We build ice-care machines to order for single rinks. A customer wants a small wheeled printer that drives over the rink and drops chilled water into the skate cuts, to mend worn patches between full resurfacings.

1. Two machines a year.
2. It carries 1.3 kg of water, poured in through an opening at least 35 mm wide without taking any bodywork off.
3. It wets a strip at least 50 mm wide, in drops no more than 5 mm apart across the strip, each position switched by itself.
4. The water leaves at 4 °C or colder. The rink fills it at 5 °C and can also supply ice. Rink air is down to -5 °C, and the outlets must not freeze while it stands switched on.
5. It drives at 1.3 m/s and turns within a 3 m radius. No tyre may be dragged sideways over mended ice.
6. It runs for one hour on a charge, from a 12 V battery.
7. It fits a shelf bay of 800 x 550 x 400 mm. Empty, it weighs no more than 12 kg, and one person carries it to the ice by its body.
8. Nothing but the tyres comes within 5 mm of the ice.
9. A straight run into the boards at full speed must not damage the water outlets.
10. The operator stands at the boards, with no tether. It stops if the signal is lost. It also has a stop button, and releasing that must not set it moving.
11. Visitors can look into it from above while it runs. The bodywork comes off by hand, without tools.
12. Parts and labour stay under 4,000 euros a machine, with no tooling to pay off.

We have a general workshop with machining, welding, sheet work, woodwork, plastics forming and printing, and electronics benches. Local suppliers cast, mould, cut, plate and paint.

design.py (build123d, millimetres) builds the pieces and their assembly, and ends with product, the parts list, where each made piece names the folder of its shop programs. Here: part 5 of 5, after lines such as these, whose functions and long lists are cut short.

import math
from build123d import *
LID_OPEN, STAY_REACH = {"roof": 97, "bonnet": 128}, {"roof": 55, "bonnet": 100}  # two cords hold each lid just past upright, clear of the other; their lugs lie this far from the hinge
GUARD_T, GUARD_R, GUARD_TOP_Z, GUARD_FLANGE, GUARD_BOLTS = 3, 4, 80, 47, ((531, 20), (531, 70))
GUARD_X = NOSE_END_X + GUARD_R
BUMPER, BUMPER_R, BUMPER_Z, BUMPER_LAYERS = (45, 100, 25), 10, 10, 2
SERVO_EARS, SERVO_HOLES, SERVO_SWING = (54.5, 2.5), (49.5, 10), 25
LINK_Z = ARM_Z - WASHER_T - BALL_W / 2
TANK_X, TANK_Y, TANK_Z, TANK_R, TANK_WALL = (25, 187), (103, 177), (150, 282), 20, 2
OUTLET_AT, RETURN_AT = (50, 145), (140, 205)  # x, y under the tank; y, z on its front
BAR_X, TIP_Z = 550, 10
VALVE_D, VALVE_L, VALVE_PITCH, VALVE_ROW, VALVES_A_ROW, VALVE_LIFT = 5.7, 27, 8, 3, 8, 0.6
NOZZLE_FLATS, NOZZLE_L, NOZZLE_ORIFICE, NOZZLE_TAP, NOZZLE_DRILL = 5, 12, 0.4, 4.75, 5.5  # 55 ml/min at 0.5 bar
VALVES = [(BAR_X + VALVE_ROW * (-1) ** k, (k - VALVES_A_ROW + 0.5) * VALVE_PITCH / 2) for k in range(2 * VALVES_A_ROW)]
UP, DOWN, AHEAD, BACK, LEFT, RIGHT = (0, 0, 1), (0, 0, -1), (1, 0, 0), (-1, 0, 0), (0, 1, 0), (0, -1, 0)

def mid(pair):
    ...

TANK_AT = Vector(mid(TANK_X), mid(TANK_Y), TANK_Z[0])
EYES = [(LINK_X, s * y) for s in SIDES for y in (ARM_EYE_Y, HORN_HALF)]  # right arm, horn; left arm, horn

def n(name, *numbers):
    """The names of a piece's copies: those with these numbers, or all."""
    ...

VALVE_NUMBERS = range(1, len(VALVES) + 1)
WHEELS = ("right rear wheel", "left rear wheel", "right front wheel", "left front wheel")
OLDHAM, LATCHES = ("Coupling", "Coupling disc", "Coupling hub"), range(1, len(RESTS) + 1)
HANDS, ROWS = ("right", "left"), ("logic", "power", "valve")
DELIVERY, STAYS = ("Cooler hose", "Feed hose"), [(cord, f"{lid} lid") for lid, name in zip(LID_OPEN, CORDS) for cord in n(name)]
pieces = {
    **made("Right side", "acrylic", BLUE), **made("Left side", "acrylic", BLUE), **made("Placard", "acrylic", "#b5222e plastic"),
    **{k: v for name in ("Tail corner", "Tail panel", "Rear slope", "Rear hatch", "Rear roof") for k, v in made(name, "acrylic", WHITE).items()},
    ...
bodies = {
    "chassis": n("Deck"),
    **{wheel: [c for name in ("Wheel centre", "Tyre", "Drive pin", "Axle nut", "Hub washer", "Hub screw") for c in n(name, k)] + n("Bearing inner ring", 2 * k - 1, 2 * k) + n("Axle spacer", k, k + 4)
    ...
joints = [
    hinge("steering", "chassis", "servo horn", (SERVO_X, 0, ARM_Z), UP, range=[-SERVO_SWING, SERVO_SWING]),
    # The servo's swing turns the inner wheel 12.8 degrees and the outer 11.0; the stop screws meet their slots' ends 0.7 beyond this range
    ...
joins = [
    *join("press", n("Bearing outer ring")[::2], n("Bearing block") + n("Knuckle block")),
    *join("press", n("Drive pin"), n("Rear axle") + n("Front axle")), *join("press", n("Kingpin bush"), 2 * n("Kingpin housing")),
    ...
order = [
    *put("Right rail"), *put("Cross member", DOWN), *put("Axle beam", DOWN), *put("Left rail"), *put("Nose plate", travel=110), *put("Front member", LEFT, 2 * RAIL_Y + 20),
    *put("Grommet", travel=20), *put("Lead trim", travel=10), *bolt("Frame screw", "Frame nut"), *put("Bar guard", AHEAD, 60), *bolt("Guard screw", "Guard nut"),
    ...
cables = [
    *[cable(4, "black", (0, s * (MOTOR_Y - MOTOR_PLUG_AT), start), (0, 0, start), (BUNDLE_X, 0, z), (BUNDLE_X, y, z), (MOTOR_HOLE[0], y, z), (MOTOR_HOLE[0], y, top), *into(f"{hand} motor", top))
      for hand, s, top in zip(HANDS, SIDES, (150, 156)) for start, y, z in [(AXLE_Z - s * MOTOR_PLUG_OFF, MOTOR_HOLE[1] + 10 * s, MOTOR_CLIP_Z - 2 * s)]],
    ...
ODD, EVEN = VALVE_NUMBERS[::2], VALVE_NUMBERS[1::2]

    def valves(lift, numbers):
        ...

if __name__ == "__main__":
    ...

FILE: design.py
    product = {
        "name": "Addibot ice resurfacing robot",
        "yearly": 2,
        "pieces": pieces, "bodies": bodies, "joins": joins, "joints": joints,
        "loops": [{"between": [f"{hand} track rod", f"{hand} knuckle"], "at": [*EYES[2 * k], LINK_Z], "axis": UP} for k, hand in enumerate(HANDS)],
        "followers": [{"joint": f"bail {k}", "between": n("Latch bail", k) + n("Keeper", k), "toward": 1} for k in LATCHES],
        "stops": [{"joint": lid, "at": 0, "between": [f"{lid.capitalize()}-1", stop]} for lid, stop in (("roof lid", "Lid stop-1"), ("bonnet lid", "Lid stop-3"))],
        "slings": [[cord, "chassis", lid] for cord, lid in STAYS],
        "drives": [*[{"joint": WHEELS[k - 1], "by": n("Drive motor", k) + n("Motor shaft", k), "rated": 0.9, "peak": 1.3, "speed": 1200} for k in (1, 2)],
                   {"joint": "steering", "by": ["Servo case-1", "Servo output-1"], "rated": 0.65, "peak": 1.8, "speed": 330},
                   *[{"joint": f"valve {k}", "by": n("Valve", k) + n("Valve plunger", k), "rated": 0.5, "peak": 0.8, "speed": 300} for k in VALVE_NUMBERS]],
        # The nozzles do the work and carry nothing; the payload is the water in the tank
        "tools": [{"on": "Tank-1", "at": [TANK_AT.X, TANK_AT.Y, mid(TANK_Z)], "payload_kg": 1.3}],
        "rolls": {"along": AHEAD, "wheels": [[wheel, f"Tyre-{k}"] for k, wheel in enumerate(WHEELS, 1)]},
        "carries": [{"on": ["Tank-1"], "newtons": 13}],
        "cables": cables,
        "order": order,
        "show": [{"move": {"roll": 250, **valves(VALVE_LIFT, ODD)}, "seconds": 1.2},
                 {"move": {"roll": 500, "steering": SERVO_SWING, **valves(VALVE_LIFT, EVEN)}, "seconds": 1.2},
                 {"move": {"roll": 800, "steering": -SERVO_SWING, **valves(0, ODD)}, "seconds": 1.4},
                 {"move": {"roll": 1000, "steering": 0, **valves(0, EVEN)}, "seconds": 1},
                 {"move": {f"{lid} lid": angle for lid, angle in LID_OPEN.items()}, "seconds": 1}, {"move": {"roof lid": 0, "bonnet lid": 0}, "seconds": 0.8}],
        "spec": {"size": [712, 478, 324], "grams": 9500,
                 "volts": 12, "watts": 53, "run_hours": 1, "hot": {"Nozzle heater-1": 40},
                 "loads": [{"in": "Manifold-1", "bar": 1.5}, {"on": "Bar guard-1", "newtons": 800, "way": BACK, "at": [GUARD_X + GUARD_T, 0, BUMPER_Z + BUMPER[2]]}],
                 "flows": [{"of": "water", "bar": 0.5, "in": [*OUTLET_AT, TANK_Z[0] - 4], "out": [*VALVES[0], TIP_Z + 3], "open": {"valve 1": VALVE_LIFT}, "shut": {"valve 1": 0}, "bore": NOZZLE_ORIFICE}]},
    }
